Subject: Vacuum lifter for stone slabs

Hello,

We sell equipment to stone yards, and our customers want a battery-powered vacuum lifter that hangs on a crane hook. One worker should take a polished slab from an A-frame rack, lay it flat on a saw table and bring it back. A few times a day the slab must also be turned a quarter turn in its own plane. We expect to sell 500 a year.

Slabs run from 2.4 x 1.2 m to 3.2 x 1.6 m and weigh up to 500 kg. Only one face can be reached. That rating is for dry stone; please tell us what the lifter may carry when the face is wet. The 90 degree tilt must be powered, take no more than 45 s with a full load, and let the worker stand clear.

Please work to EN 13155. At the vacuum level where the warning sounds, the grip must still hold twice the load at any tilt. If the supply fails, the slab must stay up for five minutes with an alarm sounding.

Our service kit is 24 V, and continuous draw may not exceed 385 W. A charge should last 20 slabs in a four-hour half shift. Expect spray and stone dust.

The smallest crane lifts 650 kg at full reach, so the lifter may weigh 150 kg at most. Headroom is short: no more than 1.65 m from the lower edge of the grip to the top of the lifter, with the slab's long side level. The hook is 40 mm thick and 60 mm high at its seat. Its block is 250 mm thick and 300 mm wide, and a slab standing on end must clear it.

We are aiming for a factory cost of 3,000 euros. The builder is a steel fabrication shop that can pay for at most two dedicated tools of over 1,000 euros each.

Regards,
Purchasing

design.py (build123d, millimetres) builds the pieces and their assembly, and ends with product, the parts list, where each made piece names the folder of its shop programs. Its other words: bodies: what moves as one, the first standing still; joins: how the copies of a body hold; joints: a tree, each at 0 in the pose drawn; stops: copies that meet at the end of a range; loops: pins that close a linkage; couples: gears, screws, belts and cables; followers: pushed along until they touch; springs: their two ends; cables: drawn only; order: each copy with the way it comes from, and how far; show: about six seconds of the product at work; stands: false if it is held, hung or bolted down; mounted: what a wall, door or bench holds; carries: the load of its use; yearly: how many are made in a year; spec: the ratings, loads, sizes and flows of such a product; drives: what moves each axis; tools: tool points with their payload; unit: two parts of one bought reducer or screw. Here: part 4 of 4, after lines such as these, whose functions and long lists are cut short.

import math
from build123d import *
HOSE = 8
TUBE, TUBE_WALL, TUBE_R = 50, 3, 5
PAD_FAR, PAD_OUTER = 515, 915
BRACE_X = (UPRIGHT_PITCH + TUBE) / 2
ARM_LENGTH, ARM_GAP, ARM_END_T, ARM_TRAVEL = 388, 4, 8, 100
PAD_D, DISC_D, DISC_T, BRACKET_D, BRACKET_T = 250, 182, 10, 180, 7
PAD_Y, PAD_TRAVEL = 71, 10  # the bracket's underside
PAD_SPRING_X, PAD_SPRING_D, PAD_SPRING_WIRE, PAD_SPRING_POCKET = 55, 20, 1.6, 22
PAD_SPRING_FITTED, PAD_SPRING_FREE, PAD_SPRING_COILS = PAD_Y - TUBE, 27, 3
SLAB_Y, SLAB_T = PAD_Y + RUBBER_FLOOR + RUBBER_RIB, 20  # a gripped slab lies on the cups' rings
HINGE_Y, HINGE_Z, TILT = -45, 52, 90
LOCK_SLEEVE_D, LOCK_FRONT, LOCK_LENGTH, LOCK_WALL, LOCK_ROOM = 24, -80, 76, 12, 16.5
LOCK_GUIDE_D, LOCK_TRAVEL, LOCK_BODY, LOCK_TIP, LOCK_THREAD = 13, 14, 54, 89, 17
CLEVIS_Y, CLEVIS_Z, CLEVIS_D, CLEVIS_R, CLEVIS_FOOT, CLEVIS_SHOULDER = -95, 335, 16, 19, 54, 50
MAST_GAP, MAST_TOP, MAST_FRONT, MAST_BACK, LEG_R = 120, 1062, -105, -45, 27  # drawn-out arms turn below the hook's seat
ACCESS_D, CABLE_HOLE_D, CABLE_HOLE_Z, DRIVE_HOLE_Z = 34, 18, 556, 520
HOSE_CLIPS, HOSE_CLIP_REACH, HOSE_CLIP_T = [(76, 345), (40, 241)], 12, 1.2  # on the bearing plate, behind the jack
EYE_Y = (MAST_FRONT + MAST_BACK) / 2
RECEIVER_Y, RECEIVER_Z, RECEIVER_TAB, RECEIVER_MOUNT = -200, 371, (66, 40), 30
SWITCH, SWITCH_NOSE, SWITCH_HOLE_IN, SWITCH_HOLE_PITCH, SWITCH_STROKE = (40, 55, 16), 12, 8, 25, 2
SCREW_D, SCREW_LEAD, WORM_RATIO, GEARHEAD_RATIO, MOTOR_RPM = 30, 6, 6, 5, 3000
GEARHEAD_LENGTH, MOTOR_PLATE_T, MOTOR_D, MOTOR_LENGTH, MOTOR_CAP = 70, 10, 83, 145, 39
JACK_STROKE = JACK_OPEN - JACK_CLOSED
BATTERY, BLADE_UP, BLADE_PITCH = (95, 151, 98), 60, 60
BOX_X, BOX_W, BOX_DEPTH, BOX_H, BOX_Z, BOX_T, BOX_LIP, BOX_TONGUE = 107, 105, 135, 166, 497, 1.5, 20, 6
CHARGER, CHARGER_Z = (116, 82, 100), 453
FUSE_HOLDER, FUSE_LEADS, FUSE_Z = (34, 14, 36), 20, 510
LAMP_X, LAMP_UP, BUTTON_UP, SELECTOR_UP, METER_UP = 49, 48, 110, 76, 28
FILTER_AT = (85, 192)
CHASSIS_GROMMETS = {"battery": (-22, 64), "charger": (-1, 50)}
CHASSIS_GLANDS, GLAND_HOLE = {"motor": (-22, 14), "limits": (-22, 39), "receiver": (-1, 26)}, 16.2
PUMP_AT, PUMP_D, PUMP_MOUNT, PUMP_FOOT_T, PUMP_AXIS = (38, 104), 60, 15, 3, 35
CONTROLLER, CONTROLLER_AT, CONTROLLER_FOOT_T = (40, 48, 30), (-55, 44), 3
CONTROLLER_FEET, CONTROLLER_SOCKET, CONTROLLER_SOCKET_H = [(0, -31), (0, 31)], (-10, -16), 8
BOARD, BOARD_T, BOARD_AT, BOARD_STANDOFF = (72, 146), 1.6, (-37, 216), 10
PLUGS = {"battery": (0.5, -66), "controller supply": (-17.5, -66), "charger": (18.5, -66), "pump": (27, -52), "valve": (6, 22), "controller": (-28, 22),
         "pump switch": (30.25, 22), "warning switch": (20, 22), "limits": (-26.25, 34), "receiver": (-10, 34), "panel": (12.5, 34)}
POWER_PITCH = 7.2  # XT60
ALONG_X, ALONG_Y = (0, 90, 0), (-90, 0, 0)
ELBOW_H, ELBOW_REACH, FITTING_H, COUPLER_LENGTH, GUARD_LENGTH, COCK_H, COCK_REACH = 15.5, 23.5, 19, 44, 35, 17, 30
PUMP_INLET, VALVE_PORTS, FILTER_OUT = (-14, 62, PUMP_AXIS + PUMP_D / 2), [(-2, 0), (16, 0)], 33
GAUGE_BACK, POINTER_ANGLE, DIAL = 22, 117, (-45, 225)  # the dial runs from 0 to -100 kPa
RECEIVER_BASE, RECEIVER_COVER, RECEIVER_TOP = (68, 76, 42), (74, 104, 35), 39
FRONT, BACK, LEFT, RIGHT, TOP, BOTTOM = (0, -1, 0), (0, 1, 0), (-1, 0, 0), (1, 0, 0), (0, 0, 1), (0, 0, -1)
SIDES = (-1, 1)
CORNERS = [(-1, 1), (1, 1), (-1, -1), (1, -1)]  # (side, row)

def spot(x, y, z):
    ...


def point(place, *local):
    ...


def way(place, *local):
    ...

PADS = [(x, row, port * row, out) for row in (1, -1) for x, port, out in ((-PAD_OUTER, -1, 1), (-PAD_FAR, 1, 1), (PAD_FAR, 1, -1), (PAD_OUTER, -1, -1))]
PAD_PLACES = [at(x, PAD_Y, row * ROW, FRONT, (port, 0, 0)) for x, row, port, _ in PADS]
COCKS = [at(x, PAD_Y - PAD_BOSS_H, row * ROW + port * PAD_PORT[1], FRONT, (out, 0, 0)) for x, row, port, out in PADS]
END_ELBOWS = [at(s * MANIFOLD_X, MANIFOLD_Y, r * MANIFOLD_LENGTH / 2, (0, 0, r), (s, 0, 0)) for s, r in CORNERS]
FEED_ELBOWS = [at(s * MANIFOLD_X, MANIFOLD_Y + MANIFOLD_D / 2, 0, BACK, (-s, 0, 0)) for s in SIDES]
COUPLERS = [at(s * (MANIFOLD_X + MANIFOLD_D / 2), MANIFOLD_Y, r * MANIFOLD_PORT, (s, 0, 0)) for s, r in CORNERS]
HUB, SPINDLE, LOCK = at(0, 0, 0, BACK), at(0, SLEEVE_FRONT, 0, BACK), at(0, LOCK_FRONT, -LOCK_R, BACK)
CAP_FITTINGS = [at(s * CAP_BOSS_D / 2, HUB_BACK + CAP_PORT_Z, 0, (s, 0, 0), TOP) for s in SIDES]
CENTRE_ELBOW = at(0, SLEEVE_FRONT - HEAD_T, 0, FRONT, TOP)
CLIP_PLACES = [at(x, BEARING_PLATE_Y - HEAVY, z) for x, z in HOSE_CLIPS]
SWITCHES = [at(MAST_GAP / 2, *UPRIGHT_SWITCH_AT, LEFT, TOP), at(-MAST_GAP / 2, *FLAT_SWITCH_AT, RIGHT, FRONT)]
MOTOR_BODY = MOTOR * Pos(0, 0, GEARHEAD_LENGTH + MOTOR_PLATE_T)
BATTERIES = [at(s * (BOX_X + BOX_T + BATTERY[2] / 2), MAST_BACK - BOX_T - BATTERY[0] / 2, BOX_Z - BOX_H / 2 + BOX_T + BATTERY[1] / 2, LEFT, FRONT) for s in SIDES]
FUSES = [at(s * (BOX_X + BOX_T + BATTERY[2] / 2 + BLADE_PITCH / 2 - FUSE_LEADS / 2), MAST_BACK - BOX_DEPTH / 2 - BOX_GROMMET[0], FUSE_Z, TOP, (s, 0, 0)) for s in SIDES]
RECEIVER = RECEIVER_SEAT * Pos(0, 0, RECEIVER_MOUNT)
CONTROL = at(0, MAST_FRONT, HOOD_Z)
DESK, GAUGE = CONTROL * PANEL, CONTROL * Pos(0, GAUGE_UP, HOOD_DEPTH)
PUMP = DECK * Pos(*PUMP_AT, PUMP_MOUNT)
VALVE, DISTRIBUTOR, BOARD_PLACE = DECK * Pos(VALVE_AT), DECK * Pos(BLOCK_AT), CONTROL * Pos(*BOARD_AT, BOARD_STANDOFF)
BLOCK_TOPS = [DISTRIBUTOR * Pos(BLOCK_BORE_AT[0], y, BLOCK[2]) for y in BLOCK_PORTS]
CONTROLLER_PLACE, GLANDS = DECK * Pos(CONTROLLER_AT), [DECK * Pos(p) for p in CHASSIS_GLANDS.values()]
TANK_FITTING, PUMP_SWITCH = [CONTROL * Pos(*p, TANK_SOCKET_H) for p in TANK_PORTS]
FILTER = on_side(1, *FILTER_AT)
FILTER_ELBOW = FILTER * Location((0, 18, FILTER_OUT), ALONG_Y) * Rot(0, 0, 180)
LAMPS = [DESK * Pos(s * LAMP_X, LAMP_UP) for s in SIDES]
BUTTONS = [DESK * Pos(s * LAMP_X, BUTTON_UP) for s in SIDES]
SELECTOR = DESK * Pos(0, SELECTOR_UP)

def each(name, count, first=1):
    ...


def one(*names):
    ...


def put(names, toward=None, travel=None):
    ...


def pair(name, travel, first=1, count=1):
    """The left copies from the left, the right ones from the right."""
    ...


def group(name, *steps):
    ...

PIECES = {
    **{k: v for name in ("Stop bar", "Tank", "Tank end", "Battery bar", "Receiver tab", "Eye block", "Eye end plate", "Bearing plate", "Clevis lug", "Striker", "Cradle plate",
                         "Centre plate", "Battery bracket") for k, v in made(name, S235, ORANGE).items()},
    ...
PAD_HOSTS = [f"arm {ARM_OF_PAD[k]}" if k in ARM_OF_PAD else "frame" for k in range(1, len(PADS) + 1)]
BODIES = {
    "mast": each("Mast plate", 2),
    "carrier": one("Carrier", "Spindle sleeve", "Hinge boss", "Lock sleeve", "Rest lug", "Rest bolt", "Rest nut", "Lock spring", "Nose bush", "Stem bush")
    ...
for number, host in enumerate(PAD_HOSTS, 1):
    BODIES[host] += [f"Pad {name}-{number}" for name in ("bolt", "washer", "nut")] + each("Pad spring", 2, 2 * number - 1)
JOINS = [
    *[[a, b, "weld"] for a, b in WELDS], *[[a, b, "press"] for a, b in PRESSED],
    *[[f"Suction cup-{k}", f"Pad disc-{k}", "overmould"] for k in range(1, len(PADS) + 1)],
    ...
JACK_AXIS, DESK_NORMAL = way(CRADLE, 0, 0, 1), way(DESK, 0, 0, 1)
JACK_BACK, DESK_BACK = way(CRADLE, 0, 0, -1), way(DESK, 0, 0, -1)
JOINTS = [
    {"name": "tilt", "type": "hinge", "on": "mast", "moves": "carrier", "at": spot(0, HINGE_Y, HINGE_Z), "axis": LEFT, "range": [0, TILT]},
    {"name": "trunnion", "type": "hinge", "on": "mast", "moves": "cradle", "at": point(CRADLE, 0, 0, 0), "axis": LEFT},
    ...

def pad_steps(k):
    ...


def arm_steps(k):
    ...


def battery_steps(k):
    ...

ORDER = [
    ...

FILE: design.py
    group("frame", put("Centre plate-1"), put("Cross bar-1", TOP, 30), put("Cross bar-2", BOTTOM, 30), *pair("Upright", 30), put("Rail-1", TOP, 30), put("Rail-2", BOTTOM, 30),
          put(each("Brace", 4), FRONT, 50), put(each("Weld nut", 4) + each("Clip stud", 4), FRONT, 30),
          group("hub", put("Hub-1"), put("Hub bearing cup-1", FRONT, 40), put("Hub bearing cup-2", BACK, 40), put("Hub bearing cone-1", FRONT, 40), put("Hub seal-1", FRONT, 20)),
          put("@hub", BACK, 80), put(each("Hub screw with thread lock", 6), FRONT, 40)),
    put("@frame", BACK, 100), put("Hub bearing cone-2", BACK, 60), put("Tab washer-1", BACK, 40), put("Spindle nut-1", BACK, 40),
    put("Swivel O-ring-1", BACK, 20), put("Swivel O-ring-2", BACK, 20), put("Swivel cap-1", BACK, 40), put(each("Cap screw", 4), BACK, 40), *pair("Swivel fitting", 30),
    *[step for k, s in enumerate(SIDES, 1) for step in (
        group(f"manifold {k}", put(f"Manifold-{k}"), put(f"Pipe clip-{k}", TOP, 40), put(f"Pipe clip-{k + 2}", BOTTOM, 40), put(f"End elbow-{k}", TOP, 20), put(f"End elbow-{k + 2}", BOTTOM, 20),
              put(f"Feed elbow-{k}", BACK, 20), *[put([f"Hose coupler-{n}", f"Hose guard-{n}"], (s, 0, 0), 20) for n in (k, k + 2)]),
        put(f"@manifold {k}", FRONT, 60))],
    put(each("Clip nut", 4), FRONT, 40),
    *[step for k in range(1, 5) for step in arm_steps(k)], put(each("Arm clamp screw", 4), FRONT, 30),
    *[step for k in range(1, len(PADS) + 1) for step in pad_steps(k)],
    group("charger", put(one("Charger", "Charging socket")), put(each("Charger lid screw", 2), FRONT, 20)), put("@charger", FRONT, 130), put(each("Charger screw", 4), BACK, 30),
    *battery_steps(1), *battery_steps(2),
    group("receiver", put(one("Receiver base", "Receiver cover", "Receiver aerial")), put("Receiver mount-1", RIGHT, 20)), put("@receiver", LEFT, 100), put("Receiver washer-1", RIGHT, 30), put("Receiver screw-1", RIGHT, 30),
    group("chassis", put("Chassis-1"), put(each("Hood nut", 2), RIGHT, 10), put(each("Hood nut", 2, 3), LEFT, 10),
          put(each("Pump stud", 4) + each("Valve stud", 4) + each("Distributor stud", 2) + each("Board standoff", 6), BACK, 45),
          *[step for k in range(1, 4) for step in (put(f"Cable gland-{k}", FRONT, 30), put(f"Gland nut-{k + 1}", BACK, 20))], put(each("Grommet", 2, 5), FRONT, 30)),
    put("@chassis", FRONT, 100), put(each("Chassis washer", 4), FRONT, 30), put(each("Chassis nut", 4), FRONT, 30), put(one("Tank fitting", "Pump switch"), FRONT, 30),
    put(each("Pump mount", 4), FRONT, 30), put("Vacuum pump-1", FRONT, 40), put(each("Pump screw", 4), FRONT, 80), put("Check valve-1", FRONT, 20),
    group("distributor", put("Distributor-1"), put("Port plug-1", TOP, 20)), put("@distributor", FRONT, 90), put(one("Release valve", "Motor controller"), FRONT, 90), put(each("Stud nut", 6), FRONT, 90),
    put("Vacuum switch-1", FRONT, 70), put(each("Distributor fitting", 2) + one("Gauge fitting"), FRONT, 70),
    put("Relay board-1", FRONT, 90), put(each("Board screw", 6), FRONT, 90),
    # All wires and hoses are connected while the chassis lies open. The hood then takes one plug and two push-in tubes, which are long enough to hold it 250 away.
    group("hood", put("Control hood-1"), put("Left side-1", LEFT, 20), put("Right side-1", RIGHT, 20),
          put(one("Gauge", "Gauge dial", "Gauge pointer") + each("Bezel screw", 2), FRONT, 50), put("Gauge clamp-1", BACK, 160), put("Button nut-3", BACK, 130),
          put(each("Button plate", 2) + one("Selector plate", "Voltmeter", "Green lamp", "Red lamp"), DESK_NORMAL, 60), put(one("Pump button", "Release button", "Selector"), DESK_NORMAL, 60),
          put(each("Lamp nut", 3) + each("Button nut", 2), DESK_BACK, 55),
          put(one("Filter head", "Filter bowl"), RIGHT, 25), put("Filter washer-1", LEFT, 20), put("Gland nut-1", LEFT, 20), put("Filter elbow-1", TOP, 20)),
    put("@hood", FRONT, 160), *pair("Hood screw", 15, count=2),
]


# ---- Hoses and cables ----

def line(d, finish, places, ways, bodies):
    """The last of the bodies holds all places that have no body of their own."""
    bodies = bodies + bodies[-1:] * len(places)
    return {"d": d, "finish": finish, "through": [[body, list(p), list(w.normalized())] for body, p, w in zip(bodies, places, ways)]}


def laid(d, finish, *corners):
    """Straight runs on the mast, with bends of a little over three diameters."""
    corners, r = [Vector(*c) for c in corners], 3.1 * d
    places, ways = [corners[0]], [corners[1] - corners[0]]
    for a, b, c in zip(corners, corners[1:], corners[2:]):
        u, v = (b - a).normalized(), (c - b).normalized()
        half = math.radians(u.get_angle(v)) / 2
        if half > 0.01:
            places += [b - u * r * math.tan(half), b + (v - u).normalized() * (r / math.cos(half) - r), b + v * r * math.tan(half)]
            ways += [u, u + v, v]
    return line(d, finish, places + [corners[-1]], ways + [corners[-1] - corners[-2]], ["mast"])


def hung(d, finish, places, leaves, arrives, bodies):
    """A free length through these places."""
    places = [Vector(*p) for p in places]
    between = [(b - a).normalized() * (c - b).length + (c - b).normalized() * (b - a).length for a, b, c in zip(places, places[1:], places[2:])]
    return line(d, finish, places, [Vector(*leaves), *between, Vector(*arrives)], bodies)


def blend(corners, t):
    """The point at t on the Bezier curve of these corners."""
    return corners[0] if len(corners) == 1 else blend([a + (b - a) * t for a, b in zip(corners, corners[1:])], t)


RUBBER, RED, GREY, BLUE = "black rubber", "red plastic", "grey plastic", "blue plastic"
# The coiled hoses keep within 35 of the frame's front face, and pass the mast as the frame turns.
COIL_TURNS, COIL_SAG, COIL_STEPS = 5.5, 22, 8
BUNCH = (4, 27, 6, (45, -45, 0), (-30, -25, 5))  # turns, radius, straight lead, and the bow at each end, its x outward


def stretched_hose(k, pad):
    """A coiled hose from a manifold's coupler to an outer pad; it winds up from a straight start."""
    (side, row), steps = CORNERS[k], round((COIL_TURNS + 1) * COIL_STEPS)
    start, end = Vector(*point(COUPLERS[k], 0, 0, COUPLER_LENGTH + GUARD_LENGTH)), Vector(*point(COCKS[pad], COCK_REACH, 0, COCK_H))
    slopes = [1.25 * (1 - 0.35 ** min(n + 0.5, steps - n - 0.5)) for n in range(steps)]
    along, round_ = ([sum(map(f, slopes[:n])) / sum(map(f, slopes)) for n in range(steps + 1)] for f in (math.cos, math.sin))
    places, r = [], (end - start).Y / 2
    for t, share in zip(along, round_):
        angle, ease = 2 * math.pi * COIL_TURNS * share, share * share * (3 - 2 * share)
        drift = Vector((end - start).X * t, 0, (end - start).Z * ease - row * COIL_SAG * math.sin(math.pi * share) ** 2)
        places.append(start + drift + Vector(0, 1 - math.cos(angle), -row * math.sin(angle)) * r)
    return hung(HOSE, RUBBER, places, (side, 0, 0), (side, 0, 0), ["frame"] * (steps // 2) + [PAD_HOSTS[pad]] * (steps // 2 - 2) + [f"pad {pad + 1}"])


def bunched_hose(k, pad):
    """The same hose, closed up, from a manifold's end to an inner pad."""
    side, row = CORNERS[k]
    start, end = Vector(*point(END_ELBOWS[k], ELBOW_REACH, 0, ELBOW_H)), Vector(*point(COCKS[pad], COCK_REACH, 0, COCK_H))
    count, r, lead, *bows = BUNCH
    first, last = start + Vector(side * lead, 0, row * r), end + Vector(-side * 30, 0, row * r)
    axis = [first, *[centre + Vector(side * x, y, row * z) for centre, (x, y, z) in zip((first, last), bows)], last]
    steps = round(count * COIL_STEPS)
    angles = [2 * math.pi * (n - steps) / COIL_STEPS for n in range(steps + 1)]
    turns = [blend(axis, n / steps) + Vector(side * math.sin(a), 0, -row * math.cos(a)) * r for n, a in enumerate(angles)]
    return hung(HOSE, RUBBER, [start, *turns[1:-1], end], (side, 0, 0), (side, 0, 0), ["frame"] * (steps - COIL_STEPS) + [f"pad {pad + 1}"])


def box(x, up, out):
    return point(CONTROL, x, up, out)


def plug(name, height, across=0):
    """Down into a plug on the board."""
    x, y = PLUGS[name]
    return [point(BOARD_PLACE, x + across, y, z) for z in (height - BOARD_STANDOFF, BOARD_T + 1)]


def panel_lead(place, radius, depth, *corners):
    """From the terminals under a lamp or switch, behind the panel, to the hood's harness."""
    return laid(3, GREY, point(place, 0, -radius, -depth), point(place, 0, -radius - 12, -depth), *[point(DESK, *c) for c in corners], HARNESS_HEAD)


def blade(side, far):
    return point(BATTERIES[side > 0], BATTERY[0] / 2 + 6, BLADE_UP, side * (-1 if far else 1) * BLADE_PITCH / 2)

def fuse_lead(side):
    """From the outer blade terminal down into the fuse holder."""
    x, y, z = point(FUSES[side > 0], FUSE_LEADS / 2, 0, 0)
    return [blade(side, True), [x, y, blade(side, True)[2]], [x, y, z]]


def battery_lead(side, fused):
    """From the fuse holder or the inner blade terminal, out of the box and back to the hole in the mast."""
    x, y, z = point(FUSES[side > 0], -FUSE_LEADS / 2, 0, 0)
    level, gap, inner = CABLE_HOLE_Z + (2.5 if fused else -2.5), side * (BOX_X - 16), blade(side, False)
    start = [[x, y, z], spot(x, y, level)] if fused else [inner, [inner[0], y - 1, inner[2]]]
    return [*start, spot(gap, y, level), spot(gap, EYE_Y, level)]


def through_chassis(name, behind, before, across=0):
    """Through a gland or a grommet, from between the mast's plates into the control box."""
    x, up = {**CHASSIS_GLANDS, **CHASSIS_GROMMETS}[name]
    return [box(x + across, up, -behind), box(x + across, up, before)]


def into_mast(side, behind):
    """Up between the mast and a battery box, and in through the lower grommet."""
    y = MAST_FRONT + behind
    return [spot(side * 95, y, DRIVE_HOLE_Z - 45), spot(side * 95, y, DRIVE_HOLE_Z), spot(side * 52, y, DRIVE_HOLE_Z)]


def limit_lead(side, before, across, *corners):
    """From a limit switch round the leg's front edge, and up behind the bearing plate."""
    tail = SWITCH_TAILS[side < 0]
    return laid(4, RUBBER, point(tail, 0, 0, 0), *corners, spot(side * 78, -164, 214), spot(side * 78, -136, 222), spot(side * 78, -132, 400), *into_mast(side, 26),
                *through_chassis("limits", 26, before, side * 2.3), box(-66, CHASSIS_GLANDS["limits"][1], before), box(-66, 200, before), *plug("limits", before, across))


def port_of(place, z, rise):
    return [point(place, 0, 0, z), point(place, 0, 0, z + rise)]


CHECK_VALVE, HARNESS_HEAD = PUMP * Pos(PUMP_INLET), point(DESK, -12, -8, -34)
MOTOR_NIPPLE = MOTOR_BODY * Location((0, MOTOR_D / 2 + 9, 9), ALONG_Y)
SWITCH_TAILS = [p * Pos(0, -SWITCH[1] - 6, SWITCH[2] / 2) for p in SWITCHES]
CHARGER_TOP = CHARGER_Z + CHARGER[1] / 2

# The main hose is clipped twice to the bearing plate. From the lower clip 230 of it hang free to the swivel elbow: nearly straight with the slab upright,
# and with it flat in a bend of radius 33 between the legs, under the stop bar.
MAIN_HOSE = laid(HOSE, RUBBER, point(FILTER_ELBOW, ELBOW_REACH, 0, ELBOW_H), point(FILTER_ELBOW, ELBOW_REACH + 32, 0, ELBOW_H), spot(96, -200, 540),
                 *[point(clip, 0, up, HOSE / 2 + HOSE_CLIP_T) for clip, ups in zip(CLIP_PLACES, ((35, -47), (21, -5))) for up in ups])
MAIN_HOSE["through"].append(["carrier", point(CENTRE_ELBOW, ELBOW_REACH, 0, ELBOW_H), list(BOTTOM)])

# Air: pads - cocks - coiled hoses - manifolds - swivel - main hose - filter - distributor (gauge, warning switch) - release valve - tank (pump switch) - check valve - pump.
# The valve stays where it was last put, with or without power: at "grip" it joins the pads to the tank, at "release" it shuts the tank and leaves the pads open to the air.
# The pump keeps the tank between 77 and 80 kPa; the warning comes at 72. There eight seals of 236 pull 25.2 kN: with a friction of 0.5, 2.6 times the load upright,
# and 2.3 at the worst tilt (2.06 on the worst pad, with a slab of 60 gripped 50 off centre). The rating is for dry, smooth stone; wet or dusty, it is 300 kg.
# Each lifter is tested to lose under 5 kPa in 5 minutes with the pump off.
HOSES = [
    *[stretched_hose(k, pad) for k, pad in enumerate((0, 3, 4, 7))],
    *[bunched_hose(k, pad) for k, pad in enumerate((1, 2, 5, 6))],
    *[hung(HOSE, RUBBER, [point(fitting, 0, 0, FITTING_H), spot(s * BRACE_X, TUBE + 9, 0), point(feed, ELBOW_REACH, 0, ELBOW_H)], (s, 0, 0), (s, 0, 0), ["frame"])
      for s, fitting, feed in zip(SIDES, CAP_FITTINGS, FEED_ELBOWS)],
    MAIN_HOSE,
    # The filter's and the gauge's tubes lie in service loops
    laid(6, BLUE, *port_of(BLOCK_TOPS[1], FITTING_H, 22), box(66, 222, 100), box(66, 60, 98), box(44, 60, 132), box(44, FILTER_AT[1], 132), box(44, FILTER_AT[1], FILTER_AT[0]), point(FILTER, 0, 0, -13)),
    laid(4, BLUE, *port_of(BLOCK_TOPS[2], FITTING_H, 22), box(33, 240, 72), box(33, 200, 92), box(34, 160, 112), box(34, 45, 106), box(0, 45, 98), *port_of(GAUGE, -36, -16)[::-1]),
    laid(6, BLUE, *port_of(VALVE * Pos(VALVE_PORTS[0]), 40, 32), box(-2, 160, 74), box(-2, 198, 74), box(38, 198, 70), *port_of(BLOCK_TOPS[0], FITTING_H, 22)[::-1]),
    laid(6, BLUE, *port_of(TANK_FITTING * Pos(0, 6.5), 30, 21), box(-3, 212, 63), box(-3, 160, 63), *port_of(VALVE * Pos(VALVE_PORTS[1]), 40, 20)[::-1]),
    laid(6, BLUE, point(CHECK_VALVE, 0, 22, 15), point(CHECK_VALVE, 0, 51.5, 15), point(TANK_FITTING, 0, -6.5, 30)),
]

# Supply: one rail of 24 V from the two 12 V 12 Ah batteries in series, each with a 40 A fuse, by 4 mm2 wires and an XT60 plug to the relay board; 16 A, and 25 A at a peak.
# Each branch has a fuse of its own there, so that a fault of the tilt leaves pump and warning alive. No two plugs on the board are alike.
#   Charger, 2 A: through fuse F3 to the rail. A 36 V adapter feeds the socket on its front; no mains comes onto the lifter.
#   Tilt motor, 13 A: fuse F4 (25 A), main relay K1 (30 A) and the motor controller, which ramps it, reverses it, limits it to 22 A (9.6 kN on the 10 kN jack)
#     and trips if it is blocked; 2 x 2.5 mm2, with a loop for the cradle's swing. The screw locks itself.
#   Pump, 2.5 A: fuse F1 and relay K3, which the pump switch pulls in at "run", and in any position while the pads grip; 2 x 0.75 mm2.
#   Control, 0.5 A, behind fuse F2 and the selector (run, off, release):
#     "run" feeds the voltmeter, the green button and the receiver (5 cores). The receiver's up and down contacts reach the controller through the two limit switches,
#     and its main contact holds K1: the stop button on the hand transmitter, or the selector, cuts the drive's power, and the vacuum stays.
#     The green button sets the valve and the latching relay K2 to "grip". The red one sets both to "release", only while the other hand holds the selector there.
#     At "grip" K2 feeds the warning switch, whatever the selector says: red lamp and buzzer under 72 kPa, the green lamp above.
#     If the supply then fails or falls under 21 V, K4 drops out and a 9 V cell on the board sounds the buzzer.
# All wires stay on the mast, tied to its legs; only air passes the rotation, through the swivel. The limit switches' gland has a seal with two holes.
# The hand transmitter and the adapter are loose items and are left out
WIRES = [
    laid(4, RED, *fuse_lead(-1)), laid(4, RUBBER, *fuse_lead(1)),
    laid(4, RUBBER, *battery_lead(-1, False), *battery_lead(1, False)[::-1]),
    laid(4, RED, *battery_lead(-1, True), *through_chassis("battery", 30, 54, -2.5), box(-31, 96, 54), box(-31, 128, 54), *plug("battery", 54, POWER_PITCH / 2)),
    laid(4, RUBBER, *battery_lead(1, True), *through_chassis("battery", 30, 48, 2.5), box(-35, 96, 48), box(-35, 128, 48), *plug("battery", 48, -POWER_PITCH / 2)),
    laid(5, RUBBER, spot(CHASSIS_GROMMETS["charger"][0], MAST_FRONT + 47, CHARGER_TOP), *through_chassis("charger", 47, 38), box(-6, 122, 38), *plug("charger", 38)),
    laid(4, RUBBER, point(PUMP, 0.5 - PUMP_D / 2, -34, PUMP_AXIS), point(PUMP, -45, -34, PUMP_AXIS), *plug("pump", 50)),
    laid(7, RUBBER, *port_of(CONTROLLER_PLACE * Pos(0, 16), CONTROLLER[2], 30), *plug("controller supply", 62)),
    laid(3, GREY, *port_of(CONTROLLER_PLACE * Pos(-15, 16), CONTROLLER[2], 12), box(-70, 215, 44), *plug("controller", 44)),
    laid(6, RUBBER, point(RECEIVER, 0, RECEIVER_TOP - RECEIVER_BASE[1] - 22, RECEIVER_BASE[2] / 2 + 2), spot(-196, RECEIVER_Y, 290), spot(-190, -140, 290), spot(-90, -124, 330), spot(-90, -120, 400),
         *into_mast(-1, 33), *through_chassis("receiver", 33, 78), box(-55, 90, 78), box(-55, 170, 74), box(-47, 205, 62), *plug("receiver", 62)),
    limit_lead(1, 61, 2.3, point(SWITCH_TAILS[0], 0, -15, 0), spot(52, -164, 206)),
    limit_lead(-1, 55, -2.3, point(SWITCH_TAILS[1], 0, -18, 0), spot(-52, -164, 198)),
    laid(3, GREY, *port_of(VALVE * Pos(-23, 0), 34, 12), box(-63, 200, 47), *plug("valve", 47)),
    laid(3, GREY, *port_of(BLOCK_TOPS[3], 40, 12), box(34, 266, 76), box(8, 250, 54), *plug("warning switch", 54)),
    laid(4, GREY, *port_of(PUMP_SWITCH, 40, 16), *plug("pump switch", 68)),
    *[panel_lead(lamp, 10, 34, (s * 30, 8, -34)) for s, lamp in zip(SIDES, LAMPS)],
    *[panel_lead(button, 5, 17, (s * 27, 76, -24), (s * 27, 20, -26)) for s, button in zip(SIDES, BUTTONS)],
    panel_lead(SELECTOR, 10, 36), laid(3, GREY, *port_of(DESK * Pos(0, METER_UP), -18, -11), HARNESS_HEAD),
    # The hood's harness, of 7 cores, lies in a service loop
    laid(6, GREY, HARNESS_HEAD, box(-48, 150, 124), box(-48, 50, 124), box(-22, 50, 92), box(-24.5, 190, 88), *plug("panel", 62)),
]
MOTOR_TAIL = laid(7, RUBBER, *into_mast(1, 33), *through_chassis("motor", 33, 68), *port_of(CONTROLLER_PLACE * Pos(CONTROLLER_SOCKET), CONTROLLER[2] + CONTROLLER_SOCKET_H, 28.5)[::-1])
MOTOR_LOOP = hung(7, RUBBER, [point(MOTOR_NIPPLE, 0, 0, 0), point(MOTOR_NIPPLE, 8, 3, 20), point(MOTOR_NIPPLE, 36, 14, 30), spot(116, -266, 322), spot(90, -196, 404), spot(93, -140, 424),
                              spot(95, -92, 436), MOTOR_TAIL["through"][0][1]], way(MOTOR_NIPPLE, 0, 0, 1), TOP, ["cradle"] * 4 + ["mast"])
MOTOR_LOOP["through"] += MOTOR_TAIL["through"][1:]
CABLES = HOSES + WIRES + [MOTOR_LOOP]

product = {
    "name": "Eight-pad vacuum slab lifter",
    "yearly": 500,
    "pieces": PIECES,
    "bodies": BODIES,
    "joins": JOINS,
    "joints": JOINTS,
    "loops": [{"between": ["screw", "carrier"], "at": spot(0, CLEVIS_Y, CLEVIS_Z), "axis": RIGHT}],
    "couples": [
        {"follows": "worm wheel", "drive": "stroke", "ratio": 360 / SCREW_LEAD, "between": ["Jack worm wheel-1", "Jack lead screw-1"], "unit": True},
        {"follows": "worm", "drive": "worm wheel", "ratio": WORM_RATIO, "between": ["Jack worm-1", "Jack worm wheel-1"], "unit": True},
    ],
    "followers": [{"joint": "upright limit", "between": ["Limit plunger-1", "Striker-1"], "toward": 1}, {"joint": "flat limit", "between": ["Limit plunger-2", "Striker-2"], "toward": 1}],
    "stops": [
        {"joint": "tilt", "at": 0, "between": ["Carrier-1", "Stop pad-1"]}, {"joint": "tilt", "at": TILT, "between": ["Jack lead screw-1", "Jack cover-1"]},
        {"joint": "lock", "at": 0, "between": ["Lock lever-1", "Lock sleeve-1"]}, {"joint": "lock", "at": LOCK_TRAVEL, "between": ["Lock pin-1", "Lock sleeve-1"]},
        *[{"joint": f"arm {k}", "at": end, "between": [f"Arm spigot-{k}", bolt]} for k, bolt in enumerate(("Pad bolt-2", "Pad bolt-3", "Pad bolt-6", "Pad bolt-7"), 1) for end in (0, ARM_TRAVEL)],
        *[{"joint": f"pad {k}", "at": end, "between": [f"Pad bracket-{k}", f"Pad bolt-{k}"]} for k in range(1, len(PADS) + 1) for end in (0, PAD_TRAVEL)],
    ],
    "springs": [
        {"copy": "Lock spring-1", "from": ["carrier", point(LOCK, 0, 0, LOCK_WALL)], "to": ["lock", point(LOCK, 0, 0, LOCK_BODY)]},
        *[{"copy": f"Pad spring-{2 * k - (s < 0)}", "from": [f"pad {k}", point(p, s * PAD_SPRING_X, 0, 0)], "to": [host, point(p, s * PAD_SPRING_X, 0, PAD_SPRING_FITTED)]}
          for k, (host, p) in enumerate(zip(PAD_HOSTS, PAD_PLACES), 1) for s in SIDES],
    ],
    # 3.2 N m at the gearhead, worm 6:1 at 75% and screw at 38% push 5.7 kN. Upright, on a lever of 287, that gives 1640 N m against 770; flat, on 168, 960 against 280.
    # The speed is the mean over the stroke.
    "drives": [{"joint": "tilt", "by": ["Motor gearhead-1", "Motor shaft-1"], "rated": 960, "peak": 1600, "speed": TILT / JACK_STROKE * SCREW_LEAD * MOTOR_RPM / 60 / GEARHEAD_RATIO / WORM_RATIO}],
    "tools": [{"on": "Swivel cap-1", "at": spot(0, SLAB_Y + SLAB_T / 2, 0), "payload_kg": 500}],
    "carries": [{"on": each("Pad disc", len(PADS)), "newtons": 4900}],
    "cables": CABLES,
    "order": ORDER,
    "show": [
        {"move": {"gauge": DIAL[0] - POINTER_ANGLE, **{f"arm {k}": ARM_TRAVEL for k in range(1, 5)}}, "seconds": 0.6},
        {"move": {f"pad {k}": PAD_TRAVEL for k in range(1, len(PADS) + 1)}, "seconds": 0.3},
        {"move": {"gauge": DIAL[0] + 0.78 * (DIAL[1] - DIAL[0]) - POINTER_ANGLE, **{f"pad {k}": 0 for k in range(1, len(PADS) + 1)}}, "light": True, "seconds": 0.3},
        {"move": {"lock": LOCK_TRAVEL}, "seconds": 0.3},
        {"move": {"rotation": 180}, "seconds": 1.8},
        {"move": {"lock": 0}, "seconds": 0.3},
        {"move": {"tilt": TILT}, "seconds": 2.2},
        {"move": {"tilt": 0}, "seconds": 1.6},
    ],
    "stands": False,
    # The eye hangs on a crane's hook, and with 500 kg upright the mast leans 7 to 8 degrees; it is taken as held
    "mounted": ["Lifting eye-1"],
    "spec": {"grams": 133000, "size": [2 * PAD_OUTER + PAD_D, None, None], "volts": 24, "watts": 385,
             "flows": [{"of": "air", "bar": 0.85, "in": point(CAP_FITTINGS[0], 0, 0, FITTING_H - 3), "out": point(CENTRE_ELBOW, ELBOW_REACH - 3, 0, ELBOW_H), "bore": 4.5},
                       {"of": "air", "bar": 0.85, "in": point(END_ELBOWS[0], ELBOW_REACH - 3, 0, ELBOW_H), "out": point(FEED_ELBOWS[0], ELBOW_REACH - 3, 0, ELBOW_H), "bore": 4.5}]},
}
